Subject: Spraying quadcopter for terrace and strip work

We run spray crews on small terraced farms where tractors can't go. We need an electric crop-spraying quadcopter carrying 10 litres (10 kg) of liquid. Please plan for 300 a year.

Each flight should last 12 minutes on a charge, starting with a full tank, and the tank must be sprayed out within it at 3 bar. Most work is single strips sprayed from one side. We'll add a second spray line and pump later, so leave somewhere to mount them.

One person carries it between terraces, so aim for 14 kg with batteries and an empty tank. Packed in the van, with propellers off, it has a space 900 x 800 mm and 800 mm high. Setting up the frame must need no tools and leave no loose parts to lose; propellers may need a key. Our take-off mats allow 2.4 m across the propeller tips.

We already own the batteries: 22.2 V, 16 Ah, 68 x 220 x 98 mm, 2 kg each, with single-pole 250 A plugs. Two go on each aircraft in series, and they are swapped after every flight.

It works in air up to 40 °C, gets splashed with spray, and is rinsed but never pressure-washed. Pilots abort flights, so it must land with a full tank at 0.8 m/s, level or on one side first, without bending. From a distance the pilot must see which way it points.

It will be built by a small machine shop that mills, turns, routes sheet and bends tube. The shop doesn't cut carbon fibre, and at this volume it won't run high-pressure moulding tools.

---

**What the brief asks of the structure**

I design for 26.1 kg at take-off: 16.1 kg of aircraft with packs, plus 10 kg of liquid. That is 256 N, or 64 N a rotor in hover. For control I want about twice that, so each arm is sized for 132 N (4 x 132 / 256 = 2.06).

1. **Rotors as large as the folded arm allows.** Large discs save power. I take 762 mm propellers on a 1,400 mm motor diagonal: 2,162 mm over the tips, with 228 mm between neighbouring discs. Propellers of 864 mm with the same gap need a diagonal of 1,544 mm. That makes 2,408 mm over the tips, too wide for the mat, and the 72 mm longer arms would strike the ground when folded.
   - Hover: the wash is sqrt(64 / (2 x 1.2 x 0.456)) = 7.6 m/s, so ideal power is 490 W a rotor. At a rotor efficiency of 0.7 and 2,500 rpm this takes 2.7 N m; the motor is rated for 3.2.
   - Full thrust: 2.7 x 132 / 64 = 5.6 N m, against the motor's peak of 5.5. There is no margin here, so the motor must be changed for one with more peak torque.

2. **Arms that fold down, so thrust shuts the joint.** If they fold up, thrust tries to open the joint and the latch carries the flight load. If they fold sideways, each arm reaches 481 mm along a side whose pins are only 375 mm apart, so it runs into its neighbour. Folding down, thrust presses the arm's end face on a fixed block. At full thrust the moment is 132 N x 0.435 m = 57 N m, or about 1.2 kN on the block's roof, 48 mm above the pin. The block stands 0.4 mm proud of the body plates, so the laminate's edge is not struck. Folded through 86 degrees, the motors hang 24 mm above the ground.

3. **A latch for handling, friction for the unlatched arm.** A wedge on the deck turns 105 degrees and hooks a lug on the arm. It stays attached, and a ball detent holds it. Two disc springs clamp the pivot with 1,200 N on two phenolic washers: 1,200 x 2 x 0.35 x 6.6 mm = 5.5 N m. The arm's weight is estimated at 5.1 N m, so a dry joint just holds an unlatched arm and a wet one may not. The disc springs must be strong enough to hold it wet as well, or it can drop on a hand or foot; their force has to be worked out from the washers' wet friction and the weight of the arm with its stiffer tube, and the arm will be harder to fold. The springs act through one ear and a sliding bush, so they don't bend the ears together.

4. **Aluminium arms, glass-epoxy plates.** Carbon is ruled out by the shop. The arm tube is 6061-T6, 30 x 1.2 mm. At the socket's mouth it bears 132 x 355 / 752 mm3 = 62 MPa, and its bending lifts the motor 2.5 mm. A glass-epoxy tube of that section would bend nearly four times as far. For the plates stiffness matters less and weight more: the 2.5 mm bottom plate in aluminium would add about 0.3 kg. So the plates are G10, held 62 mm apart by hinge blocks and spacers, and tied in shear by 1 mm tabbed walls.

5. **Packs on top, liquid below.** The packs are swapped every flight, so they lie on the hatch under two straps. The tank hangs centrally under the body, so emptying it barely shifts the balance sideways, and a leak falls clear of the electronics in the body. The reverse would put the packs between the legs and liquid over the wiring. The body covers the tank's top, so the filler comes out at the side. It enters low, so a breather in the raised crown lets the air out. Four welded bosses with blind threads carry the tank; no fastener enters the liquid.

6. **Landing gear that comes off from outside.** Two bent hoops, 18 x 1.5 mm, sit in rubber-bushed saddles that open outward. Without the cross tube's help, a hoop yields at 296 mm3 x 275 MPa / 243 mm = 335 N a leg, against 64 N at rest. I therefore use 5 g for whatever rides on the frame. Rungs and a cross tube tie the legs and carry the spray gear. Foam sleeves touch the ground first.

7. **One wet line, one dry boom.** A strainer and 8 mm hose feed a 12 V diaphragm pump with a 5 bar switch. The hose runs inside the boom to an acetal end piece, so spray doesn't wet the aluminium from inside. The nozzle passes 1.6 L/min at 3 bar and empties the tank in 6.3 minutes. The hose tee has a plugged spare port, and two free clamps on the cross tube await the second pump. The cross tube also has a spare hole for the bolt of a second boom's root, so that no tube has to be drilled in the field. It lies 28 mm from the first root's, toward the filler: the roots are 22 mm across, which leaves 6 mm between them, and the heads of the hose ties take 4.5 mm of that.

8. **Speed controllers in the motor mounts.** In the closed body they would heat each other. Under the rotors, mount and cover show about 0.019 m2 to the wash: at 40 W/m2K, 16 W raises them 21 K, before the motor's own heat. Three sleeved leads run down each arm. Slack in the body gives the 35 mm that folding takes, a foam seal lets them slide, and a rubber grip holds them in the tube.

9. **Power without a main fuse.** Full throttle draws up to 4 x 63 = 252 A for seconds, through 250 A plugs and a heavy-copper board. A blown main fuse would drop the aircraft, so only the side outlets are fused. Pulling one battery plug cuts all power.

10. **Direction by colour.** Two neighbouring arms have red fittings and two have black, from the same machined shapes.

**How it is made, at 300 a year**
- Plates and walls: routed G10. Reliefs beside the wall tabs let a round cutter leave them seating square.
- Blocks, sockets, latches, mounts, saddles and clamps: milled 6061, anodised. No dedicated tools; inside corners are rounded for the cutter.
- Tees: turned, cross-bored and slit, so one screw each way draws them onto the tubes.
- Hoops and skids: bent soft, then aged, on 54 mm bends.
- Tank: rotationally moulded HDPE, 2.5 mm wall, 1 degree of draft, parted along the filler neck. It needs no high-pressure tool.
- Covers and pump plate: laser-cut 5052. Seals: die-cut.
- Bought: motors, propellers, controllers, pump, nozzle, hose fittings, plugs, screws.

**Putting it together**
1. Fit blocks, spacers, board posts and saddles to the bottom plate; hang the tank.
2. Slide in the first hoop and screw on its saddle caps, add the cross frame, then the second hoop with its caps, then the skids.
3. Feed the hose through the loose boom, connect it to the end piece in the open, then pin that in. Fit boom, nozzle and pump.
4. Fit the electronics, then walls and deck. Seal the wall seams with silicone, and close the unused aerial hole in one end wall.
5. Fit the mast and the latches. Build each arm aside, pass its leads through the seal, pin it to its block, and only then fit the leads' plugs.
6. Thread the straps, stick on the hatch gasket, close the hatch, add packs, and fit propellers last.

For service, four screws open the hatch. A controller comes out with its mount cover, once the plugs on its leads in the body are cut off.

**Check against the brief**
- 10 L: estimated with the level 10 mm below the filler's lip; to be measured.
- 12 minutes: to be tested. At a mean of 3,100 W it takes 620 of 710 Wh; the stiffer arm tubes' weight will take some more.
- Tank emptied in one flight at 3 bar: 6.3 minutes by the nozzle's rating; to be tested with the hoses.
- Strips sprayed from one side: the nozzle sits 452 mm from the middle, at the black end; its coverage is to be tested.
- 14 kg: **missed**, at 16.1 kg. Metal tubes and glass-epoxy are part of the price of avoiding carbon. A question to you: can one person carry this, or may the 4 kg of packs travel separately, which leaves 12.1 kg? The stiffer arm tubes will add to both weights.
- Packed size: met, about 800 x 720 x 690 mm in a space of 900 x 800 x 800 mm. With propellers on, it covers 1.1 m square.
- 2.4 m over the tips: met, 2.16 m.
- Frame set up without tools or loose parts: met, as the four latches turn by hand and stay pinned to the body.
- Landing at 0.8 m/s: first yield is estimated at 0.95 m/s, level or on one skid; to be tested.
- Your packs and plugs: they fit. For seconds at full throttle the plugs carry 252 A, just over their rating of 250 A. The speed controllers' current limits must be lowered until the total, with the pump, stays below it; the thrust that this leaves has to be worked out.
- 40 °C, splashes and rinsing: to be tested.
- Seen direction: red and black ends; distance to be tested.
- Second spray line: partly met. Two clamps can take the pump and a hose port is free, but the pump needs a branch in the suction hose, and a second boom needs its own root, for which the cross tube has the hole. The root slides on from the tube's end, so the skids, one hoop and the free clamps must come off to fit it. If that boom points to the red end, it and its nozzle must stay within 430 mm of the cross tube: the first one reaches 467 mm the other way, and the van's space is 900 mm long.
- 300 a year in this shop: no carbon cutting or high-pressure moulds; the tank, laser-cut sheet and die-cut seals come from outside; not costed.

Weak spots: an arm with 1.15 kg at its tip rings near 34 Hz, while the rotors turn at about 33 to 42 Hz between empty and full. Propellers must be balanced and the flight controller's filter set. A blade chipped in flight undoes the balance and could shake an arm to failure, so the arm must ring well above 42 Hz, at 50 Hz or more: that takes (50 / 34) squared = 2.2 times its stiffness. The tube for it has to be worked out with the fold joint's give, and will add weight. Full thrust turns the rotors at 42 x sqrt(132 / 64) = 60 Hz, past the arm's 50, so a bench run with a chipped blade must show that the latched arm stands it. The red arms' motors pass the skid toes by an estimated 5 mm. The scatter of the bent hoops and skids has to be worked out against that, and the toes shortened if it takes up the gap. The single nozzle sprays off-centre, and its pattern in the wash needs trials.

**Open points**

The model that follows doesn't have these changes yet:
- Stiffer arm tubes, stronger disc springs, motors with more peak torque and lower current limits in the speed controllers: no release without them.

The bench run with a chipped blade and your answer on the weight are also needed before release.

design.py (build123d, millimetres) builds the pieces and their assembly, and ends with product, the parts list, where each made piece names the folder of its shop programs. Its other words: bodies: what moves as one, the first standing still; joins: how the copies of a body hold; joints: a tree, each at 0 in the pose drawn; stops: copies that meet at the end of a range; followers: pushed along until they touch; springs: their two ends; cables: drawn only; order: each copy with the way it comes from, and how far; show: about six seconds of the product at work; carries: the load of its use; yearly: how many are made in a year; spec: the ratings, loads, sizes and flows of such a product; drives: what moves each axis; tools: tool points with their payload; balances: it walks, flies, swims or balances; tolerances: datums, sizes and fits that matter, by piece. Part 1 of 3:

FILE: design.py
"""Folding four-rotor crop sprayer, 10 litres. Red arms toward +x, filler toward +y."""
import functools
from math import acos, atan, atan2, cos, hypot, radians, sin, sqrt, tan

from build123d import *


# ---------------------------------------------------------------- body
BODY_HALF, CORNER_CUT = 200, 40
PLATE_T, HATCH_T, WALL_T, BODY_INSIDE = 2.5, 2, 1, 62  # plate, hatch and wall thickness
BELLY_Z = 488
FLOOR_Z = BELLY_Z + PLATE_T
CEILING_Z = FLOOR_Z + BODY_INSIDE
DECK_Z = CEILING_Z + PLATE_T
WALL_AT, WALL_LENGTH = 197, 324
TAB_AT, TAB_WIDTH, TAB_PLAY, TAB_RELIEF = (-130, 0, 130), 30, 0.2, 2.4
ANTENNA_AT, ANTENNA_Z, ANTENNA_D, ANTENNA_HOLE, ANTENNA_BARB = (28, 40), 14, 4, 3.8, 0.5
ANTENNA_KNEE, ANTENNA_DROOP, ANTENNA_LENGTH, ANTENNA_STEM, ANTENNA_SLEEVE, ANTENNA_TIP = 9, 40, 46, 2.4, 5, 3.4
HATCH_SIZE, HATCH_Y, HATCH_R = (200, 232), -24, 12
HATCH_OPENING = (166, 184)
GASKET_T, GASKET_LAP, HATCH_LIFT = 3, 5, 2
HATCH_Z = DECK_Z + HATCH_LIFT
HATCH_SCREWS = [(x, HATCH_Y + y) for x in (-89, 89) for y in (-104, 104)]
DECK_SCREWS = [(0, -155), (0, 155), (-147, 33)]
SPACER_D, SPACER_THREAD = 7, 9
LEAD_SLOT_AT, LEAD_SLOT, LEAD_PITCH = (-140, -80), (32, 14), 16
AUX_SOCKET_AT, AUX_WINDOW, AUX_SCREW_PITCH = (-140, -30), (17, 10), 26
SPARE_SLOT_AT, SPARE_SLOT = (-140, 13), (12, 26)
SPARE_HOLES = [(-133, 33)]
BLANK_AT, BLANK_SIZE, BLANK_R, BLANK_HOLE = (-140, 18), (32, 46), 4, SPACER_D + 1
DRAINS = [(x, y) for x in (-100, 100) for y in (-190, 190)]
PUMP_LEAD_AT, GROMMET_HOLE = (40, -184), 11
GPS_LEAD_AT = (108, -22)

# ---------------------------------------------------------------- arms: x along the arm from the fold pin, z up
ARM_ANGLES = (-45, 45, 135, -135)  # two red, two black
ROTOR_R, PIVOT_R, EAR_R = 700, 265, 10
PIVOT_Z = FLOOR_Z + EAR_R
AXIS_UP = 31  # tube axis above the fold pin
FOLD = 86
PIVOT_D, PIVOT_SHOULDER, EAR_T = 6, 45, 5
# friction pivot: nut and disc springs press the sliding bush, two washers and the keel against one ear
FRICTION_D, FRICTION_T, DISC_T, NUT_WASHER_T = 18, 1.6, 0.8, 1
BUSH_D, BUSH_PLAY, BUSH_LENGTH, FLANGE_D, FLANGE_T, FLANGE_FLAT = 10, 0.05, 9.5, 22, 2, 9.8
NUT_SIDE = (-1, 1, -1, 1)
BLOCK_FRONT, BLOCK_REAR, BLOCK_WIDTH = -EAR_R, -65, 48
BLOCK_TOP = BODY_INSIDE - EAR_R
BLOCK_GAP, BLOCK_FLOOR, BLOCK_ROOF, BLOCK_CORNER = 30, 5, 7, 6.5
BLOCK_WINDOW, BLOCK_FLOOR_CUT = (-54, -26), (36, 18)
BLOCK_SCREWS = [(x, y) for x in (-59.5, -20) for y in (-19.5, 19.5)]
BLOCK_THREAD = 9
EARS = (-BLOCK_GAP / 2 - EAR_T, BLOCK_GAP / 2 + FLANGE_T + 0.5)  # where each begins along y; the second leaves room for the bush's flange
PIVOT_ENDS = (EARS[0] - 2 * DISC_T, BLOCK_GAP / 2 + BUSH_LENGTH)
SEAL_X, SEAL_T, SEAL_OVER, SEAL_SLOT_Z = -21, 10, 3.5, 24
TUBE_D, TUBE_WALL, TUBE_HOLE_D = 30, 1.2, 5.3
SOCKET_BORE, MOUNT_BORE = 30.3, 30.2  # for tube of 30 +-0.15; the socket's leaves a glue line of 0.15
GRIP_D, GRIP_T, GRIP_SLOT_Z, LEAD_BAND = TUBE_D - 2 * TUBE_WALL + 0.8, 6, -5, (17.4, 5.4)  # rubber grip for the leads in the tube's mouth
SOCKET_END, SOCKET_R, SOCKET_FLANK, SOCKET_SEAT = 80, 19, 19, 4
KEEL_WIDTH, HEEL_R, KEEL_PAD, KEEL_END_Z = BLOCK_GAP - 2 * FRICTION_T, 9.5, (4, 12), 10
KEEL_POCKET, KEEL_POCKET_DEPTH = [(15, 15), (15, -4), (74, 15)], 8
CABLE_BORE, CABLE_SLOT, CABLE_SLOT_FLOOR = 25, 18, 10
SOCKET_BOLT_X = 41
LUG_WIDTH, LUG_T, LUG_UP = 22, 7, 7
DECK_UP = DECK_Z - PIVOT_Z

# turn latch: x along the latch from its pin
LATCH_X, LATCH_TURN = -47, 105
LATCH_TAIL, LATCH_HEAD, LATCH_TAIL_W, LATCH_HEAD_W = -14, 54, 9, 25
LATCH_SHELF, LATCH_HEIGHT, LATCH_WALL, LATCH_RETURN = 14, 24, 3.5, 10
LATCH_ARCH, LATCH_ARCH_DEPTH = (12, 24), 5
HOOK_R = BLOCK_FRONT + LUG_T - LATCH_X
LUG_R = HOOK_R - 0.2
HOOK_PLAY, HOOK_INNER, HOOK_DEPTH, HOOK_LEAD = 0.25, 36, 8, (1.5, 6)
LATCH_PIN_D, LATCH_SEAT_D, LATCH_PIN_IN = 8, 6, 10
WAVE_GAP, WAVE_SIZE = 3.4, (8.5, 12)  # the wave spring gives 30 to 42 N over the stack's +-0.4
CLIP_GROOVE_D, CLIP_T, PIN_COLLAR = 7, 0.9, 1.8  # DIN 6799 7
CLIP_DOWN = PLATE_T + BLOCK_ROOF + WAVE_GAP
DETENT_X, DETENT_BALL, DETENT_HOLE, DETENT_SCREW, DETENT_WIRE = 29, 3, 2.2, 4, 0.45  # ball and spring
BALL_UP = sqrt((DETENT_BALL / 2) ** 2 - (DETENT_HOLE / 2) ** 2)
DETENT_SPRING = LATCH_SHELF - 0.5 - DETENT_SCREW - BALL_UP - DETENT_BALL / 2
STOP_PIN_D, STOP_PIN_LENGTH = 4, 14
LATCH_TAPER = atan((LATCH_HEAD_W - LATCH_TAIL_W) / 2 / (LATCH_HEAD - LATCH_TAIL))
LATCH_FLANK = (LATCH_TAIL_W / 2 - LATCH_TAIL * tan(LATCH_TAPER)) * cos(LATCH_TAPER)
STOP_R = (LATCH_FLANK + STOP_PIN_D / 2) / cos(radians(LATCH_TURN / 2))
STOP_ANGLE = radians(LATCH_TURN / 2 - 90) - LATCH_TAPER
STOP_AT = (LATCH_X + STOP_R * cos(STOP_ANGLE), STOP_R * sin(STOP_ANGLE))

# motor mount: origin where the motor's axis meets the tube's
MOUNT_X = ROTOR_R - PIVOT_R
MOUNT_HALF, MOUNT_WIDTH, MOUNT_R, MOUNT_BEVEL = 40, 56, 19, 10
MOUNT_WALL, MOUNT_ROOF, MOUNT_CORNER, MOUNT_SPOT = 3, 3.5, 4.5, (12, 0.6)
NECK_END, CRADLE_END, NECK_R, NECK_FLAT, MOUNT_SEAT, MOUNT_BOLT_X = -60, -90, 18.8, 18.5, -38, -52
COLLAR_W, COLLAR_R, COLLAR_EAR, COLLAR_EAR_T, COLLAR_GAP, COLLAR_SCREW_Y = 14, 18, 27, 6, 0.5, 22.5
COLLAR_X = CRADLE_END + COLLAR_W / 2
CRADLE_WINDOW, CRADLE_WINDOW_R = (14, 24), 5.5
CRADLE_WINDOW_X = CRADLE_END + COLLAR_W + CRADLE_WINDOW[0] / 2
COVER_T, COVER_SLOT, COVER_SLOT_AT, COVER_TONGUE, COVER_NUT_HOLE = 1.5, (34, 12), (10, 4), (-62, 9), 14
COVER_SCREWS = [(x, s * y) for x, y in ((-33, 19), (35, 23)) for s in (-1, 1)]
COVER_THREAD = 10
MOTOR_PCD, MOTOR_PILOT = 40, 20  # 8318 motor base, four M4
MOTOR_SCREWS = [(MOTOR_PCD / 2 * cos(radians(a)), MOTOR_PCD / 2 * sin(radians(a))) for a in (45, 135, 225, 315)]
TUBE_LENGTH = MOUNT_X + MOUNT_SEAT - SOCKET_SEAT
TUBE_HOLES = (SOCKET_BOLT_X - SOCKET_SEAT, MOUNT_X + MOUNT_BOLT_X - SOCKET_SEAT)
# the speed controller stands on the cover, beside its slot; cover and mount are its heat sink, in the rotor's wash
ESC_AT, ESC_SIZE, ESC_HOLES, ESC_THREAD = (2, -14), (56, 20, 30), [(-20, 0), (20, 0)], 6
ESC_SCREWS = [(ESC_AT[0] + x, ESC_AT[1] + y) for x, y in ESC_HOLES]
PHASE_SIZE, PHASE_PITCH, PHASE_AT = (9, 20), 6, (-18, 19)  # the motor's plug on the speed controller's side

# motor and propeller
MOTOR_D, MOTOR_H, MOTOR_BASE_T, BELL_FOOT, BELL_SHOULDER, BELL_BEVEL = 92, 42, 4, 5, 31, 8
STATOR_D, STATOR_H, STATOR_Z, SLOTS, POLES, AIR_GAP = 83, 18, 10, 36, 40, 0.5
YOKE_T, YOKE_TOP, BELL_SPIGOT = 1.8, BELL_SHOULDER - 1, (1.2, 1)  # the steel ring's wall, and the bell's spigot in it
SHAFT_D, BEARING_D, BEARING_W, BEARING_Z, BEARING_TUBE = 10, 22, 6, (0, 25), 28  # 6900 bearings
PROP_R, HUB_D, HUB_T, HUB_PCD = 381, 50, 11, 24
PROP_PLATE_D, PROP_PLATE_T = 35, 2.5
HUB_SCREWS = [(HUB_PCD / 2 * cos(radians(a)), HUB_PCD / 2 * sin(radians(a))) for a in (0, 90, 180, 270)]
PROP_ANGLES = (33, 135, 32, 131)  # from +x
PROP_HANDS = (1, -1, 1, -1)  # 1 turns anticlockwise from above
# radius, leading edge, trailing edge, thickness, blade angle, camber
BLADE = [(10, 21, -21, 10, 0, 0), (32, 20, -20, 10, 4, 0), (55, 23, -23, 9, 16, 1), (85, 31, -34, 8, 21, 2.5),
         (125, 33, -42, 6.5, 18, 3), (170, 31, -41, 5.5, 13.5, 3), (230, 26, -34, 4.5, 10, 2.5),
         (300, 19, -25, 3.5, 7.7, 1.8), (345, 14, -19, 2.6, 6.7, 1.3), (370, 10, -15, 2, 6.2, 1), (PROP_R, 1, -11, 1.2, 6, 0.5)]

# ---------------------------------------------------------------- landing gear
LEG_D, LEG_X, LEG_LEAN, LEG_BEND_R = 18, 161, 14, 54
HOOP_WALL, RUNG_WALL, LIGHT_WALL = 1.5, 2, 1.2  # first yield at a sink of 0.95 m/s with a full tank, level or on one skid
SKID_Y, SLEEVE_D, RUNG_UP = 338, 30, 181
SKID_Z = SLEEVE_D / 2
# saddles open outward: a hoop slides in and out sideways, and its caps are screwed on from outside
SADDLE_Y, SADDLE_W, SADDLE_H, SADDLE_BORE, SADDLE_HOLES = 95, 12, 13, 21.2, (-27, -15)
SADDLE_TAIL, SADDLE_TAIL_T, SADDLE_THREAD, SADDLE_JAW, SADDLE_DOWN, SADDLE_SCREW_Z = -32, 8, 10, 15, 20, -15
HOOP_Z = BELLY_Z - SADDLE_H
KNEE_Y = SKID_Y - (HOOP_Z - SKID_Z) * tan(radians(LEG_LEAN))
RUNG_Y, RUNG_Z = SKID_Y - RUNG_UP * sin(radians(LEG_LEAN)), SKID_Z + RUNG_UP * cos(radians(LEG_LEAN))
SKID_TAIL, SKID_KNEE, SKID_RISE, SKID_TOE = -279, 292, 45, 37  # the red arms' motors pass over the toes as they fold
SLEEVE_LENGTH, SLEEVE_X = 90, (-218.5, 0, 218.5)
CAP_D, CAP_DEPTH, CAP_END, SOFT_BORE = 23, 14, 4, 17.2
TEE_D, TEE_BACK, TEE_SEAT, TEE_MOUTH, TEE_ROUND, TEE_SCREW_IN = 22, 11, 15, 38, 7.5, 12
TEE_BORE, TEE_SCREW_Z = LEG_D + 0.2, TEE_MOUTH - TEE_SCREW_IN
TEE_SLIT, TEE_SLIT_DEPTH, TEE_SAW, TEE_SPOT, TEE_FLAT = 1.5, 21, 63, 8, 10.6
TIE_UP, TIED_AT, TIED_R = (420, RUNG_UP + 45), 11, 3.2
CLAMP_Y, CLAMP_W, CLAMP_R = (138, 238), 14, 12.5
CLAMP_PAD, CLAMP_PAD_Z, CLAMP_HOLES = (-12.5, 30), (10, 17), (16, 25)
CLAMP_EAR, CLAMP_EAR_Z, CLAMP_SLIT, CLAMP_SCREW_Z = 6, -22, 1.6, -17

# ---------------------------------------------------------------- spray system
TANK_HALF, TANK_CORNER, TANK_EDGE, TANK_WALL = 172, 38, 16, 2.5
TANK_TOP, TANK_PARTING, TANK_BELLY, TANK_DRAFT = 450, 376, 350, 1
RECESS_OUT, RECESS_IN, RECESS_DEPTH, RECESS_R = 92, 72, 14, 22
PANELS, PANEL_R = [(250, 130, 7), (130, 240, 3.5)], 24  # length, width, rise
TANK_CROWN = TANK_TOP + PANELS[0][2]
SUMP_R, SUMP_FLAT, SUMP_Z, OUTLET_HOLE = 130, 25, 322, 18
NECK_D, NECK_SLOPE, NECK_BEND, NECK_BLEND, FILLER_HOLE = 63, 8, 35, 4, 50  # 63 mm closure
ELBOW_Y, FILLER_TILT, FILLER_RISE = 321, 10, 52
NECK_ROOT_Y, NECK_START_Y = TANK_HALF - RECESS_DEPTH, 40
FILLER_CAP_D, FILLER_CAP_H, FILLER_THREAD, FILLER_PITCH, SPOUT_H = 75, 18, 10, 4, 17
BOSS_AT = [(x, y) for x in (-126, 126) for y in (-126, 126)]
BOSS_TOP_D, BOSS_FOOT_D, BOSS_EDGE, BOSS_BLEND = 36, 48, 6, 3
HANGER_FOOT_D, HANGER_TOP_D, HANGER_H, BOSS_HOLE = 24, 18, 14, 9  # the plate's holes take up the scatter of the moulding
INSERT_D, INSERT_LENGTH, INSERT_THREAD, INSERT_FLANGE = 9, 11, 9.5, (14, 1)
BOSS_Z = BELLY_Z - HANGER_H
BREATHER_BORE = 8  # passes 20 L of air a minute under 10 mm of water
NOZZLE_X, NOZZLE_PORT, NOZZLE_STEM, ROOT_MOUTH = -452, 5, 7, 74
SPARE_ROOT_Y = 28  # a second boom's root, clear of the first one and of the hose ties' heads
BOOM_BORE, BOOM_SLOT_X, BOOM_SLOT = LEG_D - 2 * LIGHT_WALL, -103, (34, 10)
END_D, END_HALF, END_SPIGOT, END_FLAT, END_THREAD = 22, 10, 22, 8, 9
END_PIN_D, END_PIN_LENGTH, END_PIN_IN, END_PIN_UP, CONNECTOR_SIZE = 2.5, 16, 6, 5, (13, 18)
BOOM_END = NOZZLE_X + END_HALF
HOSE_D, HOSE_BORE, HOSE_BEND, HOSE_IN = 8, 5, 28, 12  # 8 x 5 polyurethane in push-fit ports
PUMP_X, PUMP_Y, PUMP_PLATE_T, PUMP_UP, PUMP_FOOT_T = 17, -sum(CLAMP_Y) / 2, 2, 28, 3
CLINCH_HOLE = 5.4  # M4 self-clinching nut
PUMP_PLATE_SIZE, PUMP_FEET = (68, 116), [(x, y) for x in (-26, 26) for y in (-24, 8)]
PUMP_PORT_Y, PUMP_PORT_X = 42, 40
PUMP_PLATE_Z = RUNG_Z + CLAMP_PAD_Z[1]
PUMP_Z = PUMP_PLATE_Z + PUMP_PLATE_T + PUMP_UP
PUMP_END_Y, PUMP_PLUG_UP, PUMP_PLUG_SIZE = -66, 10, (8, 14)
FITTING_X, FITTING_D, FITTING_HALF, FITTING_TIES, OUTLET_DOWN, OUTLET_REACH = -32, 14, 26, (-12, 12), 16, 28
FITTING_UP = (TEE_D + FITTING_D) / 2

# ---------------------------------------------------------------- electrics
PACK_SIZE, WRAP_T, WRAP_SKIRT = (68, 220, 98), 4, 12
PACK_X = PACK_SIZE[0] / 2 + WRAP_T
PACK_Z = HATCH_Z + HATCH_T
STRAP_Y, STRAP_W, STRAP_T, BUCKLE_X = (54, -41), 22, 1.5, (-32, 12)
STRAP_X = 2 * PACK_X + STRAP_T / 2
STRAP_SLOT = (STRAP_W + 5, 3)
MAST_AT, MAST_D, MAST_LENGTH, MAST_IN = (139, -8), 4, 86, 9
FOOT_SPAN, FOOT_ARM, FOOT_T, FOOT_BOSS_D, FOOT_H, FOOT_SLOT, FOOT_SLOT_R = 48, 10, 2.5, 9, 12, (10, 3.4), 15
FOOT_SCREWS = [(FOOT_SLOT_R, 0), (-FOOT_SLOT_R, 0)]
MAST_HEAD_D, MAST_HEAD_T, MAST_HEAD_H, PUCK_D, PUCK_H = 28, 2, 12, 54, 11
MAST_HEAD_Z = DECK_Z + FOOT_H + MAST_LENGTH - 2 * MAST_IN
BOARD_HALF, BOARD_CUT, BOARD_T, BOARD_POST = 65, 14, 2.4, 10
BOARD_HOLES = [(x, y) for x in (-58, 58) for y in (-32, 32)]
BOARD_Z = FLOOR_Z + BOARD_POST
BOARD_TOP = BOARD_Z + BOARD_T
XT90_R, XT90_SIZE, XT90_PITCH, XT90_PIN = 68, (10, 21), 11, 5
XT60_SIZE, XT60_PITCH = (8, 16), 7.2
XT30_SIZE, XT30_PITCH, XT30_PIN = (5.2, 10.2), 5, 2.7
XT30_AT = [(-16, 56), (16, 56), (16, -56)]  # power unit, deck socket, pump driver
BATTERY_PADS, BATTERY_PAD_HOLE = [(-50, 13), (-50, -13)], 4.6
FC_SIZE, PAD_T, MODULE_PAD = (42, 58, 15), 3, (24, 24)
MODULE_Z = FLOOR_Z + PAD_T
PMU_AT, PMU_SIZE = (-45, 162), (40, 28, 12)
RECEIVER_AT, RECEIVER_SIZE = (45, 156), (42, 26, 13)
DRIVER_AT, DRIVER_SIZE = (45, -152), (52, 32, 15)

CLEAR = {3: 3.4, 4: 4.5, 5: 5.5}
PITCH = {3: 0.5, 4: 0.7, 5: 0.8, 10: 1}
SUNK_HEAD = {3: 6.72, 4: 8.96, 5: 11.2}  # ISO 10642
LOW = (Align.CENTER, Align.CENTER, Align.MIN)
HIGH = (Align.CENTER, Align.CENTER, Align.MAX)
UP, DOWN = (0, 0, 1), (0, 0, -1)


# ================================================================ features
def on(z, points):
    return [(x, y, z) for x, y in points]


def turned(point, angle):
    a = radians(angle)
    return point[0] * cos(a) - point[1] * sin(a), point[0] * sin(a) + point[1] * cos(a)


def at_corners(points):
    """Points of one arm's frame, at all four corners of the body."""
    return [turned((PIVOT_R + x, y), angle) for angle in ARM_ANGLES for x, y in points]


def drilled(points, out, d, depth):
    """Holes from the points into the piece; out is the way that their mouths face."""
    with Locations(*[Plane(p, z_dir=out) for p in points]):
        Cylinder(d / 2, depth, align=HIGH, mode=Mode.SUBTRACT)


def tapped(points, out, d, depth):
    """Blind threads, their core holes three pitches deeper."""
    drilled(points, out, d, depth)
    drilled(points, out, d - PITCH[d], depth + 3 * PITCH[d])


def countersunk(points, out, d, depth):
    drilled(points, out, CLEAR[d], depth)
    with Locations(*[Plane(p, z_dir=out) for p in points]):
        Cone(CLEAR[d] / 2, SUNK_HEAD[d] / 2, (SUNK_HEAD[d] - CLEAR[d]) / 2, align=HIGH, mode=Mode.SUBTRACT)


def lead_in(point, out, d, size=0.5):
    with Locations(Plane(point, z_dir=out)):
        Cone(d / 2, d / 2 + size, size, align=HIGH, mode=Mode.SUBTRACT)


def revolved(points):
    """A solid of revolution about z, from (radius, z) corners."""
    with BuildPart() as part:
        with BuildSketch(Plane.XZ):
            Polygon(*points, align=None)
        revolve(axis=Axis.Z)
    return part.part


def ring(bore, outside, height):
    with BuildPart() as part:
        with BuildSketch():
            Circle(outside / 2)
            Circle(bore / 2, mode=Mode.SUBTRACT)
        extrude(amount=height)
    return part.part


def bent_tube(corners, radius, d, bore):
    with BuildPart() as part:
        with BuildLine() as path:
            FilletPolyline(*corners, radius=radius)
        with BuildSketch(Plane(corners[0], z_dir=Vector(corners[1]) - Vector(corners[0]))):
            Circle(d / 2)
            if bore:
                Circle(bore / 2, mode=Mode.SUBTRACT)
        sweep(path=Wire(path.edges()))
    return part.part


def case(size, radius=3, edge=1):
    """The housing of a bought module, standing on z = 0."""
    with BuildPart() as part:
        with BuildSketch():
            RectangleRounded(size[0], size[1], radius)
        extrude(amount=size[2])
        chamfer(part.edges().group_by(Axis.Z)[-1], edge)
    return part.part


def octagon(half, cut):
    return [turned(p, a) for a in (0, 90, 180, 270) for p in ((half, cut - half), (half, half - cut))]


# ================================================================ body
def plate_outline():
    with BuildSketch() as outline:
        Polygon(*octagon(BODY_HALF, CORNER_CUT), align=None)
        fillet(outline.vertices(), 2)
        with Locations(*[Rot(0, 0, a) * Pos(x, WALL_AT) for a in (0, 90, 180, 270) for x in TAB_AT]):
            SlotCenterToCenter(TAB_WIDTH + TAB_PLAY, WALL_T + TAB_PLAY, mode=Mode.SUBTRACT)
    return outline.sketch


SADDLE_AT = [(x, y) for x in (-LEG_X, LEG_X) for y in (-SADDLE_Y, SADDLE_Y)]
SADDLE_SCREWS = [(s * (LEG_X + x), y) for s in (-1, 1) for y in (-SADDLE_Y, SADDLE_Y) for x in SADDLE_HOLES]
AUX_SCREWS = [(AUX_SOCKET_AT[0] + s * AUX_SCREW_PITCH / 2, AUX_SOCKET_AT[1]) for s in (-1, 1)]
MAST_SCREWS = [(MAST_AT[0] + x, MAST_AT[1] + y) for x, y in FOOT_SCREWS]
SPACER_AT = HATCH_SCREWS + DECK_SCREWS + MAST_SCREWS
BELLY_M3 = at_corners(BLOCK_SCREWS) + SPACER_AT + BOARD_HOLES + DRAINS
DECK_SUNK = at_corners(BLOCK_SCREWS) + DECK_SCREWS
DECK_M3 = HATCH_SCREWS + AUX_SCREWS + MAST_SCREWS + SPARE_HOLES
DETENTS = at_corners([(LATCH_X + x, y) for x, y in (turned((DETENT_X, 0), a) for a in (0, LATCH_TURN))])


def make_bottom_plate():
    with BuildPart() as part:
        extrude(plate_outline(), amount=PLATE_T)
        drilled(on(PLATE_T, BELLY_M3), UP, CLEAR[3], PLATE_T)
        drilled(on(PLATE_T, SADDLE_SCREWS), UP, CLEAR[4], PLATE_T)
        drilled(on(PLATE_T, BOSS_AT), UP, BOSS_HOLE, PLATE_T)
        drilled(on(PLATE_T, [PUMP_LEAD_AT]), UP, GROMMET_HOLE, PLATE_T)
    return part.part


def make_deck():
    with BuildPart() as part:
        extrude(plate_outline(), amount=PLATE_T)
        with BuildSketch():
            with Locations((0, HATCH_Y)):
                RectangleRounded(*HATCH_OPENING, HATCH_R)
            with Locations(LEAD_SLOT_AT):
                SlotOverall(*LEAD_SLOT, rotation=90)
            with Locations(AUX_SOCKET_AT):
                RectangleRounded(*AUX_WINDOW[::-1], 1.5)
            with Locations(SPARE_SLOT_AT):
                RectangleRounded(*SPARE_SLOT, 1.5)
        extrude(amount=PLATE_T, mode=Mode.SUBTRACT)
        countersunk(on(PLATE_T, DECK_SUNK), UP, 3, PLATE_T)
        drilled(on(PLATE_T, DECK_M3), UP, CLEAR[3], PLATE_T)
        drilled(on(PLATE_T, at_corners([STOP_AT])), UP, CLEAR[4], PLATE_T)
        drilled(on(PLATE_T, at_corners([(LATCH_X, 0)])), UP, LATCH_PIN_D + 0.5, PLATE_T)
        drilled(on(PLATE_T, DETENTS), UP, DETENT_HOLE, PLATE_T)
        drilled(on(PLATE_T, [GPS_LEAD_AT]), UP, GROMMET_HOLE, PLATE_T)
    return part.part


def make_side_wall():
    with BuildPart() as part:
        with BuildSketch():
            Rectangle(WALL_LENGTH, BODY_INSIDE - TAB_PLAY)
            with Locations(*[(x, 0) for x in TAB_AT]):
                Rectangle(TAB_WIDTH, BODY_INSIDE + 2 * PLATE_T - TAB_PLAY)
            with Locations(*[(x + s * (TAB_WIDTH + TAB_RELIEF) / 2, t * BODY_INSIDE / 2) for x in TAB_AT for s in (-1, 1) for t in (-1, 1)]):
                SlotCenterToCenter(0.6, TAB_RELIEF, rotation=90, mode=Mode.SUBTRACT)
        extrude(amount=WALL_T)
    return part.part


WALL_HOLES = [(-x, ANTENNA_Z - BODY_INSIDE / 2) for x in ANTENNA_AT]


def make_end_wall():
    with BuildPart() as part:
        add(make_side_wall())
        drilled(on(WALL_T, WALL_HOLES), UP, ANTENNA_HOLE, WALL_T)
    return part.part


def make_hatch():
    with BuildPart() as part:
        with BuildSketch():
            with Locations((0, HATCH_Y)):
                RectangleRounded(*HATCH_SIZE, HATCH_R)
            with Locations(*[(s * STRAP_X, y) for s in (-1, 1) for y in STRAP_Y]):
                SlotOverall(*STRAP_SLOT, rotation=90, mode=Mode.SUBTRACT)
        extrude(amount=HATCH_T)
        drilled(on(HATCH_T, HATCH_SCREWS), UP, CLEAR[3], HATCH_T)
    return part.part


def make_hatch_gasket():  # one self-adhesive sheet: it seals on the deck, and shuts the straps' slots from below
    with BuildPart() as part:
        with BuildSketch():
            RectangleRounded(*[v + 2 * GASKET_LAP for v in HATCH_OPENING], HATCH_R + GASKET_LAP)
        extrude(amount=GASKET_T)
    return part.part


def make_slot_blank():  # stuck under the deck's spare slot and hole
    with BuildPart() as part:
        with BuildSketch():
            with Locations(BLANK_AT):
                RectangleRounded(*BLANK_SIZE, BLANK_R)
            with Locations(DECK_SCREWS[-1]):
                Circle(BLANK_HOLE / 2, mode=Mode.SUBTRACT)
        extrude(amount=GASKET_T)
    return part.part


def make_spacer():
    with BuildPart() as part:
        Cylinder(SPACER_D / 2, BODY_INSIDE, align=LOW)
        chamfer(part.edges().filter_by(GeomType.CIRCLE), 0.3)
        tapped([(0, 0, BODY_INSIDE)], UP, 3, SPACER_THREAD)
        tapped([(0, 0, 0)], DOWN, 3, SPACER_THREAD)
    return part.part


# ================================================================ fold joint
TUNNEL_Z, TUNNEL_H = BLOCK_TOP - BODY_INSIDE / 2 + (BLOCK_FLOOR - BLOCK_ROOF) / 2, BODY_INSIDE - BLOCK_FLOOR - BLOCK_ROOF


def make_hinge_block():
    with BuildPart() as part:
        with BuildSketch(Plane.YZ.offset(BLOCK_REAR)):
            with Locations((0, BLOCK_TOP - BODY_INSIDE / 2)):
                Rectangle(BLOCK_WIDTH, BODY_INSIDE)
            with Locations((0, TUNNEL_Z)):
                RectangleRounded(BLOCK_GAP, TUNNEL_H, BLOCK_CORNER, mode=Mode.SUBTRACT)
        extrude(amount=BLOCK_FRONT - BLOCK_REAR)
        with BuildSketch(*[Plane.XZ.offset(-y - EAR_T) for y in EARS]):  # ears
            Circle(EAR_R)
            Rectangle(EAR_R, 2 * EAR_R, align=(Align.MAX, Align.CENTER))
        extrude(amount=EAR_T)
        with BuildSketch(Plane.XZ):  # window through both cheeks
            with Locations((sum(BLOCK_WINDOW) / 2, TUNNEL_Z)):
                RectangleRounded(BLOCK_WINDOW[1] - BLOCK_WINDOW[0], TUNNEL_H - 1, BLOCK_CORNER)
        extrude(amount=BLOCK_WIDTH, both=True, mode=Mode.SUBTRACT)
        with BuildSketch(Plane.XY.offset(-EAR_R)):
            with Locations((sum(BLOCK_WINDOW) / 2, 0)):
                RectangleRounded(*BLOCK_FLOOR_CUT, BLOCK_CORNER)
        extrude(amount=BLOCK_FLOOR + 1, mode=Mode.SUBTRACT)
        for y, d in zip(EARS, (PIVOT_D, BUSH_D)):
            drilled([(0, y + EAR_T, 0)], (0, 1, 0), d, EAR_T)
        tapped(on(BLOCK_TOP, BLOCK_SCREWS), UP, 3, BLOCK_THREAD)
        tapped(on(-EAR_R, BLOCK_SCREWS), DOWN, 3, BLOCK_THREAD)
        drilled([(LATCH_X, 0, BLOCK_TOP)], UP, LATCH_PIN_D, BLOCK_ROOF + 1)
        lead_in((LATCH_X, 0, BLOCK_TOP), UP, LATCH_PIN_D, 0.3)
        drilled([(*STOP_AT, BLOCK_TOP)], UP, STOP_PIN_D, BLOCK_ROOF + 4.5)
    return part.part


def make_pivot_bush():  # slides in its ear; the flat on its flange lies against the block, so it can't turn
    r = (BUSH_D - BUSH_PLAY) / 2
    with BuildPart() as part:
        with BuildSketch(Plane.XZ):
            Polygon((PIVOT_D / 2, 0), (FLANGE_D / 2, 0), (FLANGE_D / 2, FLANGE_T), (r, FLANGE_T), (r, BUSH_LENGTH - 0.3), (r - 0.3, BUSH_LENGTH),
                    (PIVOT_D / 2, BUSH_LENGTH), align=None)
        revolve(axis=Axis.Z)
        with Locations((-FLANGE_FLAT, 0, 0)):
            Box(FLANGE_D, FLANGE_D, FLANGE_T, align=(Align.MAX, Align.CENTER, Align.MIN), mode=Mode.SUBTRACT)
    return part.part


def make_fold_seal():  # squeezed into the block's tunnel on a bead of silicone; the sleeved leads slide through it
    with BuildPart() as part:
        with BuildSketch():
            with Locations((0, TUNNEL_Z)):
                RectangleRounded(BLOCK_GAP + 2 * SEAL_OVER, TUNNEL_H + 2 * SEAL_OVER, BLOCK_CORNER + SEAL_OVER)
            with Locations((0, SEAL_SLOT_Z)):
                SlotOverall(*LEAD_BAND, mode=Mode.SUBTRACT)
        extrude(amount=SEAL_T)
    return part.part


def make_lead_grip():  # holds the leads still in the arm, behind the socket's shoulder
    with BuildPart() as part:
        with BuildSketch():
            Circle(GRIP_D / 2)
            with Locations((0, GRIP_SLOT_Z)):
                SlotOverall(*LEAD_BAND, mode=Mode.SUBTRACT)
        extrude(amount=GRIP_T)
    return part.part


def make_socket():
    with BuildPart() as part:
        with BuildSketch(Plane.YZ.offset(BLOCK_FRONT)):  # barrel
            with Locations((0, AXIS_UP)):
                Circle(SOCKET_R)
                Rectangle(2 * SOCKET_R, AXIS_UP - SOCKET_FLANK, align=(Align.CENTER, Align.MAX))
            with Locations((0, SOCKET_FLANK)):
                Rectangle(3 * SOCKET_R, SOCKET_R, align=(Align.CENTER, Align.MAX), mode=Mode.SUBTRACT)
        extrude(amount=SOCKET_END - BLOCK_FRONT)
        with BuildSketch(Plane.YZ.offset(BLOCK_FRONT)) as lug:
            with Locations((0, AXIS_UP)):
                Circle(SOCKET_R)
                Rectangle(LUG_WIDTH, DECK_UP + LUG_UP - AXIS_UP, align=(Align.CENTER, Align.MIN))
                Rectangle(3 * SOCKET_R, SOCKET_R, align=(Align.CENTER, Align.MAX), mode=Mode.SUBTRACT)
            fillet(lug.vertices().group_by(Axis.Y)[1], 4.5)
        extrude(amount=LUG_T)
        with BuildSketch(Plane.XY.offset(DECK_UP - 2)):  # the lug's back is an arc about the latch pin
            with Locations((LATCH_X, 0)):
                Circle(HOOK_R + LUG_T)
                Circle(LUG_R, mode=Mode.SUBTRACT)
        extrude(amount=2 * LUG_UP, mode=Mode.SUBTRACT)
        with BuildSketch(Plane.XZ):  # keel, with the pad that stops the folded arm
            with BuildLine():
                pad = [(x, (BLOCK_FRONT - x * cos(radians(FOLD))) / sin(radians(FOLD))) for x in KEEL_PAD]
                Polyline((0, -HEEL_R), *pad, (SOCKET_END, KEEL_END_Z),
                         (SOCKET_END, SOCKET_FLANK), (BLOCK_FRONT, SOCKET_FLANK), (-HEEL_R, 0))
                CenterArc((0, 0), HEEL_R, 180, 90)
            make_face()
        extrude(amount=KEEL_WIDTH / 2, both=True)
        with BuildSketch(Plane.XZ.offset(KEEL_WIDTH / 2 - KEEL_POCKET_DEPTH), Plane.XZ.offset(-KEEL_WIDTH / 2)) as pocket:
            Polygon(*KEEL_POCKET, align=None)
            fillet(pocket.vertices(), 3.2)
        extrude(amount=KEEL_POCKET_DEPTH, mode=Mode.SUBTRACT)
        drilled([(SOCKET_END, 0, AXIS_UP)], (1, 0, 0), SOCKET_BORE, SOCKET_END - SOCKET_SEAT)
        lead_in((SOCKET_END, 0, AXIS_UP), (1, 0, 0), SOCKET_BORE)
        drilled([(SOCKET_SEAT, 0, AXIS_UP)], (1, 0, 0), CABLE_BORE, SOCKET_SEAT - BLOCK_FRONT)
        with BuildSketch(Plane.YZ.offset(BLOCK_FRONT)):  # the cables bend through this slot
            with Locations((0, (AXIS_UP + CABLE_SLOT_FLOOR) / 2)):
                RectangleRounded(CABLE_SLOT, AXIS_UP - CABLE_SLOT_FLOOR, 6)
        extrude(amount=EAR_R + 2, mode=Mode.SUBTRACT)
        drilled([(0, KEEL_WIDTH / 2, 0)], (0, 1, 0), PIVOT_D, KEEL_WIDTH)
        countersunk([(SOCKET_BOLT_X, 0, AXIS_UP + SOCKET_R)], UP, 5, SOCKET_R)
        drilled([(SOCKET_BOLT_X, 0, AXIS_UP)], UP, 5, AXIS_UP + EAR_R)
    return part.part


def make_latch():
    plan = [(LATCH_TAIL, -LATCH_TAIL_W / 2), (LATCH_HEAD, -LATCH_HEAD_W / 2), (LATCH_HEAD, LATCH_HEAD_W / 2), (LATCH_TAIL, LATCH_TAIL_W / 2)]
    inner = [(x, y - LATCH_WALL) for x, y in plan[2:]]
    with BuildPart() as part:
        with BuildSketch() as wedge:
            Polygon(*plan, align=None)
            fillet(wedge.vertices(), 1.5)
        extrude(amount=LATCH_HEIGHT)
        with BuildSketch(Plane.XY.offset(LATCH_SHELF)) as scoop:  # leaves the finger wall and its return
            turn = LATCH_HEAD - LATCH_WALL
            Polygon((LATCH_TAIL - 1, inner[1][1] - tan(LATCH_TAPER)), (LATCH_TAIL - 1, -LATCH_HEAD_W), (LATCH_HEAD + 1, -LATCH_HEAD_W),
                    (LATCH_HEAD + 1, LATCH_HEAD_W / 2 - LATCH_RETURN), (turn, LATCH_HEAD_W / 2 - LATCH_RETURN),
                    (turn, inner[0][1] - LATCH_WALL * tan(LATCH_TAPER)), align=None)
            fillet(scoop.vertices().sort_by(Axis.Y)[-1], 3.5)
        extrude(amount=LATCH_HEIGHT, mode=Mode.SUBTRACT)
        with BuildSketch():  # the hook: a groove for the socket's lug, with a lead-in
            Circle(LUG_R + HOOK_PLAY)
            edge = -LATCH_HEAD_W / 2
            Polygon((HOOK_INNER, edge), (HOOK_R + HOOK_LEAD[0] - 1, edge), (HOOK_R - 1, edge + HOOK_LEAD[1] + 2), align=None)
            Circle(HOOK_INNER, mode=Mode.SUBTRACT)
        extrude(amount=HOOK_DEPTH, mode=Mode.SUBTRACT)
        with Locations((sum(LATCH_ARCH) / 2, 0, 0)):
            Box(LATCH_ARCH[1] - LATCH_ARCH[0], LATCH_HEAD_W, LATCH_ARCH_DEPTH, align=LOW, mode=Mode.SUBTRACT)
        drilled([(0, 0, 0)], DOWN, LATCH_SEAT_D, LATCH_PIN_IN + 0.5)
        drilled([(0, 0, 0)], DOWN, LATCH_SEAT_D - 0.2, LATCH_PIN_IN + 1.2)
        lead_in((0, 0, 0), DOWN, LATCH_SEAT_D, 0.3)
        drilled([(DETENT_X, 0, LATCH_SHELF)], UP, 4 - PITCH[4], LATCH_SHELF)
        drilled([(DETENT_X, 0, LATCH_SHELF)], UP, 4, DETENT_SCREW + 2)
    return part.part


PIN_PRESS_R, PIN_RUN_R = (LATCH_SEAT_D + 0.025) / 2, (LATCH_PIN_D - 0.05) / 2
PIN_GROOVE = (-CLIP_DOWN, -CLIP_DOWN - CLIP_T - 0.05)
PIN_END = PIN_GROOVE[1] - PIN_COLLAR


def make_latch_pin():  # its seat is knurled, and pressed in up to the shoulder
    with BuildPart() as part:
        with BuildSketch(Plane.XZ):
            Polygon((0, PIN_END), (PIN_RUN_R - 0.3, PIN_END), (PIN_RUN_R, PIN_END + 0.3), (PIN_RUN_R, PIN_GROOVE[1]),
                    (CLIP_GROOVE_D / 2, PIN_GROOVE[1]), (CLIP_GROOVE_D / 2, PIN_GROOVE[0]), (PIN_RUN_R, PIN_GROOVE[0]), (PIN_RUN_R, 0),
                    (PIN_PRESS_R, 0), (PIN_PRESS_R, LATCH_PIN_IN - 1), (PIN_PRESS_R - 0.4, LATCH_PIN_IN), (0, LATCH_PIN_IN), align=None)
        revolve(axis=Axis.Z)
    return part.part


def make_detent_spring():
    return ring(DETENT_BALL - 2 * DETENT_WIRE, DETENT_BALL, DETENT_SPRING)


# ================================================================ arm
def make_arm_tube():
    with BuildPart() as part:
        with BuildSketch(Plane.YZ):
            Circle(TUBE_D / 2)
            Circle(TUBE_D / 2 - TUBE_WALL, mode=Mode.SUBTRACT)
        extrude(amount=TUBE_LENGTH)
        drilled([(x, 0, TUBE_D / 2) for x in TUBE_HOLES], UP, TUBE_HOLE_D, TUBE_D)
    return part.part


def mount_plan(inset=0.0):
    x, y, slant = MOUNT_HALF - inset, MOUNT_WIDTH / 2 - inset, MOUNT_BEVEL - 0.6 * inset
    return [(-x, slant - y), (slant - x, -y), (x, -y), (x, y), (slant - x, y), (-x, y - slant)]


def make_motor_mount():
    ear = (COLLAR_EAR + 1, -COLLAR_EAR_T)
    touch = atan2(ear[1], ear[0]) - acos(NECK_R / hypot(*ear))
    half = [(ear[0], -COLLAR_GAP), ear, (NECK_R * cos(touch), NECK_R * sin(touch))]
    with BuildPart() as part:
        with BuildSketch() as plan:  # box, neck and the collar's ears
            Polygon(*mount_plan(), align=None)
            with Locations((CRADLE_END, 0)):
                Rectangle(-CRADLE_END, 2 * NECK_FLAT, align=(Align.MIN, Align.CENTER))
                Rectangle(COLLAR_W, 2 * COLLAR_EAR, align=(Align.MIN, Align.CENTER))
            fillet([v for v in plan.vertices() if abs(abs(v.Y) - NECK_FLAT) < 0.01], 5.5)
            fillet(plan.vertices().group_by(Axis.X)[-1], 2)
        extrude(amount=MOUNT_R, both=True)
        with BuildSketch(Plane.YZ.offset(CRADLE_END)):  # rounds the neck and the cradle
            Rectangle(2 * MOUNT_WIDTH, 2 * MOUNT_WIDTH)
            Circle(NECK_R, mode=Mode.SUBTRACT)
            Polygon(*[(-y, z) for y, z in half], *half[::-1], align=None, mode=Mode.SUBTRACT)
        extrude(amount=-MOUNT_HALF - CRADLE_END, mode=Mode.SUBTRACT)
        with Locations((NECK_END, 0, -COLLAR_GAP)):
            Box(MOUNT_HALF, 2 * MOUNT_WIDTH, MOUNT_WIDTH, align=(Align.MAX, Align.CENTER, Align.MIN), mode=Mode.SUBTRACT)
        with BuildSketch():  # two side bars carry the collar
            with Locations((CRADLE_WINDOW_X, 0)):
                RectangleRounded(*CRADLE_WINDOW, CRADLE_WINDOW_R)
        extrude(amount=-MOUNT_R, mode=Mode.SUBTRACT)
        with BuildSketch(Plane.XY.offset(-MOUNT_R)) as room:  # for the speed controller, and the motor's screws and plug
            Polygon(*mount_plan(MOUNT_WALL), align=None)
            with Locations(*COVER_SCREWS):
                Circle(4, mode=Mode.SUBTRACT)
            offset(amount=-MOUNT_CORNER)
            offset(amount=MOUNT_CORNER)
        extrude(amount=2 * MOUNT_R - MOUNT_ROOF, mode=Mode.SUBTRACT)
        drilled([(CRADLE_END, 0, 0)], (-1, 0, 0), MOUNT_BORE, MOUNT_SEAT - CRADLE_END)
        drilled([(MOUNT_SEAT, 0, 0)], (-1, 0, 0), CABLE_BORE, 8)
        drilled([(0, 0, MOUNT_R)], UP, MOTOR_PILOT, MOUNT_ROOF)
        lead_in((0, 0, MOUNT_R), UP, MOTOR_PILOT)
        drilled(on(MOUNT_R, MOTOR_SCREWS), UP, CLEAR[4], MOUNT_ROOF)
        countersunk([(MOUNT_BOLT_X, 0, NECK_R)], UP, 5, 2 * MOUNT_R)
        drilled([(MOUNT_BOLT_X, 0, -NECK_R)], DOWN, *MOUNT_SPOT)
        drilled([(COLLAR_X, s * COLLAR_SCREW_Y, -COLLAR_GAP) for s in (-1, 1)], UP, 3, MOUNT_R)
        tapped(on(-MOUNT_R, COVER_SCREWS), DOWN, 3, COVER_THREAD)
    return part.part

def make_collar_cap():
    with BuildPart() as part:
        with BuildSketch(Plane.YZ) as section:
            Circle(COLLAR_R)
            Rectangle(2 * COLLAR_EAR, 2 * COLLAR_EAR_T)
            fillet([v for v in section.vertices() if abs(v.X) < COLLAR_R and abs(v.Y) > 1], 3.2)
            Circle(MOUNT_BORE / 2, mode=Mode.SUBTRACT)
            with Locations((0, COLLAR_GAP)):
                Rectangle(3 * COLLAR_EAR, COLLAR_EAR, align=(Align.CENTER, Align.MAX), mode=Mode.SUBTRACT)
        extrude(amount=COLLAR_W / 2, both=True)
        drilled([(0, s * COLLAR_SCREW_Y, COLLAR_EAR_T) for s in (-1, 1)], UP, CLEAR[3], COLLAR_EAR_T)
    return part.part


def make_mount_cover():
    end, half = COVER_TONGUE
    with BuildPart() as part:
        with BuildSketch() as plan:
            Polygon(*mount_plan(), (end, half), (end, -half), align=None)
            fillet(plan.vertices(), 2)
            with Locations(COVER_SLOT_AT):
                SlotOverall(*COVER_SLOT, mode=Mode.SUBTRACT)
            with Locations(*COVER_SCREWS, *ESC_SCREWS):
                Circle(CLEAR[3] / 2, mode=Mode.SUBTRACT)
            with Locations((MOUNT_BOLT_X, 0)):
                Circle(COVER_NUT_HOLE / 2, mode=Mode.SUBTRACT)
        extrude(amount=COVER_T)
    return part.part


def make_cover_grommet():
    with BuildPart() as part:
        for z, grow, height, mode in ((-1.5, 3, 1.5, Mode.ADD), (0, 0.2, COVER_T, Mode.ADD), (COVER_T, 2, 1.5, Mode.ADD), (-1.5, -3, COVER_T + 3, Mode.SUBTRACT)):
            with BuildSketch(Plane.XY.offset(z)):
                SlotOverall(COVER_SLOT[0] + grow, COVER_SLOT[1] + grow)
            extrude(amount=height, mode=mode)
    return part.part


def make_propeller_plate():
    with BuildPart() as part:
        with BuildSketch():
            Circle(PROP_PLATE_D / 2)
            Circle(3, mode=Mode.SUBTRACT)
            with Locations(*HUB_SCREWS):
                Circle(CLEAR[4] / 2, mode=Mode.SUBTRACT)
        extrude(amount=PROP_PLATE_T)
    return part.part


# ---------------------------------------------------------------- motor: one bought unit, its inside
def make_motor_base():
    with BuildPart() as part:
        with BuildSketch(Plane.XZ):
            Polygon((BEARING_D / 2 - 2, -2), (MOTOR_PILOT / 2 - 0.05, -2), (MOTOR_PILOT / 2 - 0.05, 0), (MOTOR_D / 2 - 2, 0),
                    (MOTOR_D / 2 - 0.5, 1.5), (MOTOR_D / 2 - 0.5, MOTOR_BASE_T), (MOTOR_PCD / 2 + 4, MOTOR_BASE_T), (MOTOR_PCD / 2 + 4, STATOR_Z),
                    (BEARING_TUBE / 2, STATOR_Z), (BEARING_TUBE / 2, BELL_SHOULDER), (BEARING_D / 2 - 2, BELL_SHOULDER), align=None)
        revolve(axis=Axis.Z)
        for z in BEARING_Z:
            drilled([(0, 0, z + 1 + BEARING_W if z == 0 else BELL_SHOULDER)], UP, BEARING_D, BEARING_W)
        with BuildSketch():  # air inlets
            with PolarLocations(35, 6, start_angle=30 + 15):
                SlotOverall(16, 9, rotation=90)
        extrude(amount=MOTOR_BASE_T, mode=Mode.SUBTRACT)
        drilled(on(0, MOTOR_SCREWS), DOWN, 4, STATOR_Z - 1)
    return part.part


TOOTH_ROOT, TOOTH_TIP, TOOTH_W = 29, STATOR_D / 2 - 1.5, 2.6


def make_motor_stator():
    with BuildPart() as part:
        with BuildSketch(Plane.XY.offset(STATOR_Z)):
            Circle(STATOR_D / 2)
            Circle(BEARING_TUBE / 2, mode=Mode.SUBTRACT)
            with PolarLocations(0, SLOTS, start_angle=180 / SLOTS):
                low, high = (r * sin(radians(180 / SLOTS)) - TOOTH_W / 2 for r in (TOOTH_ROOT, TOOTH_TIP))
                Polygon((TOOTH_ROOT, -low), (TOOTH_TIP, -high), (STATOR_D / 2 + 0.2, -0.6), (STATOR_D / 2 + 0.2, 0.6), (TOOTH_TIP, high), (TOOTH_ROOT, low),
                        align=None, mode=Mode.SUBTRACT)
            with PolarLocations(20, 6):
                Circle(4, mode=Mode.SUBTRACT)
        extrude(amount=STATOR_H)
    return part.part


def make_motor_winding():
    """The end turns of the 36 coils on one side of the stack, on their connecting ring."""
    with BuildPart() as part:
        add(ring(2 * TOOTH_ROOT - 3, 2 * TOOTH_ROOT + 2, 2))
        with BuildSketch():
            with PolarLocations((TOOTH_ROOT + TOOTH_TIP) / 2, SLOTS):
                Rectangle(TOOTH_TIP - TOOTH_ROOT - 1, 4.6)
        extrude(amount=3)
    return part.part


MAGNET_IN, MAGNET_OUT = STATOR_D / 2 + AIR_GAP, MOTOR_D / 2 - YOKE_T


def make_motor_magnets():
    with BuildPart() as part:
        with BuildSketch(Plane.XY.offset(STATOR_Z - 1)):
            Circle(MAGNET_OUT)
            Circle(MAGNET_IN, mode=Mode.SUBTRACT)
            with PolarLocations(MAGNET_IN, POLES):
                Rectangle(4, 1.2, mode=Mode.SUBTRACT)
        extrude(amount=STATOR_H + 2)
    return part.part


def make_motor_yoke():  # the steel ring that closes the magnets' flux, bonded on the bell's spigot
    return ring(2 * MAGNET_OUT, MOTOR_D, YOKE_TOP - BELL_FOOT)


def make_motor_bell():
    top, r = BELL_SHOULDER + BELL_BEVEL, MOTOR_D / 2
    inner, foot = MAGNET_OUT - BELL_SPIGOT[0], YOKE_TOP - BELL_SPIGOT[1]
    with BuildPart() as part:
        with BuildSketch(Plane.XZ):
            Polygon((SHAFT_D / 2, MOTOR_H), (PROP_PLATE_D / 2, MOTOR_H), (PROP_PLATE_D / 2 + 2, top), (r - BELL_BEVEL, top), (r, BELL_SHOULDER),
                    (r, YOKE_TOP), (MAGNET_OUT, YOKE_TOP), (MAGNET_OUT, foot), (inner, foot), (inner, BELL_SHOULDER), (r - BELL_BEVEL - 1, top - 2),
                    (PROP_PLATE_D / 2, top - 2), (PROP_PLATE_D / 2, BELL_SHOULDER + 2), (SHAFT_D / 2, BELL_SHOULDER + 2), align=None)
            with Locations((r, YOKE_TOP)):  # seam between steel ring and cap
                Rectangle(0.6, 1, mode=Mode.SUBTRACT)
        revolve(axis=Axis.Z)
        with BuildSketch(Plane.XY.offset(BELL_SHOULDER + 0.5)):  # cooling windows in the shoulder and the top
            with PolarLocations(r - BELL_BEVEL / 2 - 0.5, 10):
                SlotOverall(14, 6, rotation=90)
            with PolarLocations(28, 5):
                SlotOverall(18, 8, rotation=90)
        extrude(amount=BELL_BEVEL, mode=Mode.SUBTRACT)
        drilled(on(MOTOR_H, HUB_SCREWS), UP, 4, MOTOR_H - BELL_SHOULDER - 2)
    return part.part


def make_motor_shaft():
    r, top = SHAFT_D / 2, MOTOR_H + 7
    return revolved([(0, -1), (r + 1.5, -1), (r + 1.5, 1), (r, 1), (r, BELL_SHOULDER), (r + 1.5, BELL_SHOULDER), (r + 1.5, BELL_SHOULDER + 2),
                     (r, BELL_SHOULDER + 2), (r, top - 0.8), (r - 0.8, top), (0, top)])


def make_bearing_outer_ring():
    return ring(BEARING_D - 8, BEARING_D, BEARING_W)


def make_bearing_inner_ring():
    return ring(SHAFT_D, BEARING_D - 8.1, BEARING_W)


def blade_section(radius, lead, trail, thick, angle, camber, hand):
    chord, a = lead - trail, radians(angle)
    blunt = min(1.0, thick / chord * 4) ** 2  # the root is an oval, the blade an aerofoil

    def point(s, side):
        foil = 2.6 * sqrt(s) * (1 - s) + 0.12 * s
        oval = (1 - abs(2 * s - 1) ** 3) ** 0.5 + 0.12 * s
        y, z = lead - s * chord, 4 * camber * s * (1 - s) + side * thick / 2 * min(1.0, blunt * oval + (1 - blunt) * foil)
        return Vector(radius, hand * (y * cos(a) - z * sin(a)), HUB_T / 2 + y * sin(a) + z * cos(a))

    stations = (0.03, 0.12, 0.3, 0.55, 0.8, 1)
    points = [point(s, 1) for s in stations[::-1]] + [point(0, 0)] + [point(s, -1) for s in stations]
    return Face(Wire([Edge.make_spline(points, parameters=[0, 2, 4.4, 6.8, 8.6, 9.6, 10.2, 10.8, 11.8, 13.6, 16, 18.4, 20.4]), Edge.make_line(points[-1], points[0])]))


def make_propeller(hand=1):
    with BuildPart() as blade:
        loft([blade_section(*row, hand) for row in BLADE])
    with BuildPart() as part:
        Cylinder(HUB_D / 2, HUB_T, align=LOW)
        with PolarLocations(0, 2):
            add(blade.part)
        drilled([(0, 0, HUB_T + 1)], UP, SHAFT_D + 0.05, HUB_T + 2)
        drilled(on(HUB_T + 1, HUB_SCREWS), UP, 4.3, HUB_T + 2)
    return part.part


# ================================================================ landing gear
def leg_point(side, up):
    """On the leg's centre line, so far up from the skid's."""
    return Vector(0, side * (SKID_Y - up * sin(radians(LEG_LEAN))), SKID_Z + up * cos(radians(LEG_LEAN)))


def leg_way(side):
    return leg_point(side, 1) - leg_point(side, 0)


def leg_out(side):
    return Vector(0, side * cos(radians(LEG_LEAN)), sin(radians(LEG_LEAN)))


def make_leg_hoop():
    with BuildPart() as part:
        add(bent_tube([leg_point(-1, TEE_SEAT), (0, -KNEE_Y, HOOP_Z), (0, KNEE_Y, HOOP_Z), leg_point(1, TEE_SEAT)], LEG_BEND_R, LEG_D, LEG_D - 2 * HOOP_WALL))
        for side in (-1, 1):
            drilled([leg_point(side, RUNG_UP) + (LEG_D / 2, 0, 0)], (1, 0, 0), CLEAR[3], LEG_D)
            drilled([leg_point(side, TEE_SCREW_Z) + leg_out(side) * LEG_D / 2], leg_out(side), CLEAR[3], LEG_D)
    return part.part


SKID_TIP = (SKID_KNEE + SKID_TOE * cos(radians(SKID_RISE)), 0, SKID_TOE * sin(radians(SKID_RISE)))


def make_skid(side=1):
    """The screw holes lean with the legs, so there is a left and a right one."""
    with BuildPart() as part:
        add(bent_tube([(SKID_TAIL, 0, 0), (SKID_KNEE, 0, 0), SKID_TIP], LEG_BEND_R, LEG_D, BOOM_BORE))
        drilled([Vector(x, 0, 0) + leg_way(side) * LEG_D / 2 for x in (-LEG_X, LEG_X)], leg_way(side), CLEAR[3], LEG_D)
    return part.part


def straight_tube(start, end, wall=LIGHT_WALL):
    with BuildPart() as part:
        with BuildSketch(Plane.YZ.offset(start)):
            Circle(LEG_D / 2)
            Circle(LEG_D / 2 - wall, mode=Mode.SUBTRACT)
        extrude(amount=end - start)
    return part.part


def make_rung():
    with BuildPart() as part:
        add(straight_tube(TEE_SEAT - LEG_X, LEG_X - TEE_SEAT, RUNG_WALL))
        drilled([(0, LEG_D / 2, 0)], (0, 1, 0), CLEAR[3], LEG_D)
        drilled([Vector(s * (LEG_X - TEE_SCREW_Z), 0, 0) + leg_out(1) * LEG_D / 2 for s in (-1, 1)], leg_out(1), CLEAR[3], LEG_D)
    return part.part


def make_cross_tube():
    with BuildPart() as part:
        add(straight_tube(TEE_SEAT - RUNG_Y, RUNG_Y - TEE_SEAT))
        drilled([(x, LEG_D / 2, 0) for x in (0, SPARE_ROOT_Y)], (0, 1, 0), CLEAR[3], LEG_D)
        drilled([(s * (RUNG_Y - TEE_SCREW_Z), 0, -LEG_D / 2) for s in (-1, 1)], DOWN, CLEAR[3], LEG_D)
    return part.part


def make_tee(mouth=TEE_MOUTH):
    """One tube passes through the strap along x, the other ends in the socket along z. Both are slit, and a screw draws each shut."""
    r, screw_z = TEE_D / 2, mouth - TEE_SCREW_IN
    with BuildPart() as part:
        with Locations((0, 0, -TEE_BACK)):
            Cylinder(r, TEE_BACK + mouth, align=LOW)
        fillet(part.edges().sort_by(Axis.Z)[0], TEE_ROUND)
        chamfer(part.edges().sort_by(Axis.Z)[-1], 0.5)
        drilled([(0, 0, mouth)], UP, TEE_BORE, mouth - TEE_SEAT)
        lead_in((0, 0, mouth), UP, TEE_BORE)
        drilled([(r, 0, 0)], (1, 0, 0), TEE_BORE, TEE_D)
        countersunk([(0, 0, -TEE_BACK)], DOWN, 3, TEE_BACK)
        drilled([(0, 0, TEE_SEAT)], UP, 3, TEE_SEAT)
        drilled([(0, r, screw_z)], (0, 1, 0), CLEAR[3], TEE_D)
        for s in (-1, 1):
            drilled([(0, s * r, screw_z)], (0, s, 0), TEE_SPOT, r - TEE_FLAT)
        with Locations((0, 0, mouth - TEE_SLIT_DEPTH + TEE_SAW / 2)):  # the socket's slit, as a saw leaves it
            Cylinder(TEE_SAW / 2, TEE_SLIT, rotation=(90, 0, 0), mode=Mode.SUBTRACT)
        Box(TEE_D, TEE_D, TEE_SLIT, align=(Align.CENTER, Align.MAX, Align.CENTER), mode=Mode.SUBTRACT)  # the strap's
    return part.part


def make_leg_saddle():
    r, under = SADDLE_BORE / 2, SADDLE_H - SADDLE_TAIL_T
    with BuildPart() as part:
        with BuildSketch(Plane.XZ) as section:
            Polygon((SADDLE_TAIL, SADDLE_H), (SADDLE_TAIL, under), (-SADDLE_JAW - 5, under), (5 - SADDLE_JAW, -SADDLE_DOWN), (0, -SADDLE_DOWN),
                    (0, r), (SADDLE_JAW, r), (SADDLE_JAW, SADDLE_H), align=None)
            fillet(section.vertices().sort_by_distance((-SADDLE_JAW - 5, under))[0], 5.5)
            Circle(r, mode=Mode.SUBTRACT)
        extrude(amount=SADDLE_W / 2, both=True)
        tapped([(x, 0, SADDLE_H) for x in SADDLE_HOLES], UP, 4, SADDLE_THREAD)
        drilled([(0, 0, SADDLE_SCREW_Z)], (1, 0, 0), 4, SADDLE_JAW)
    return part.part
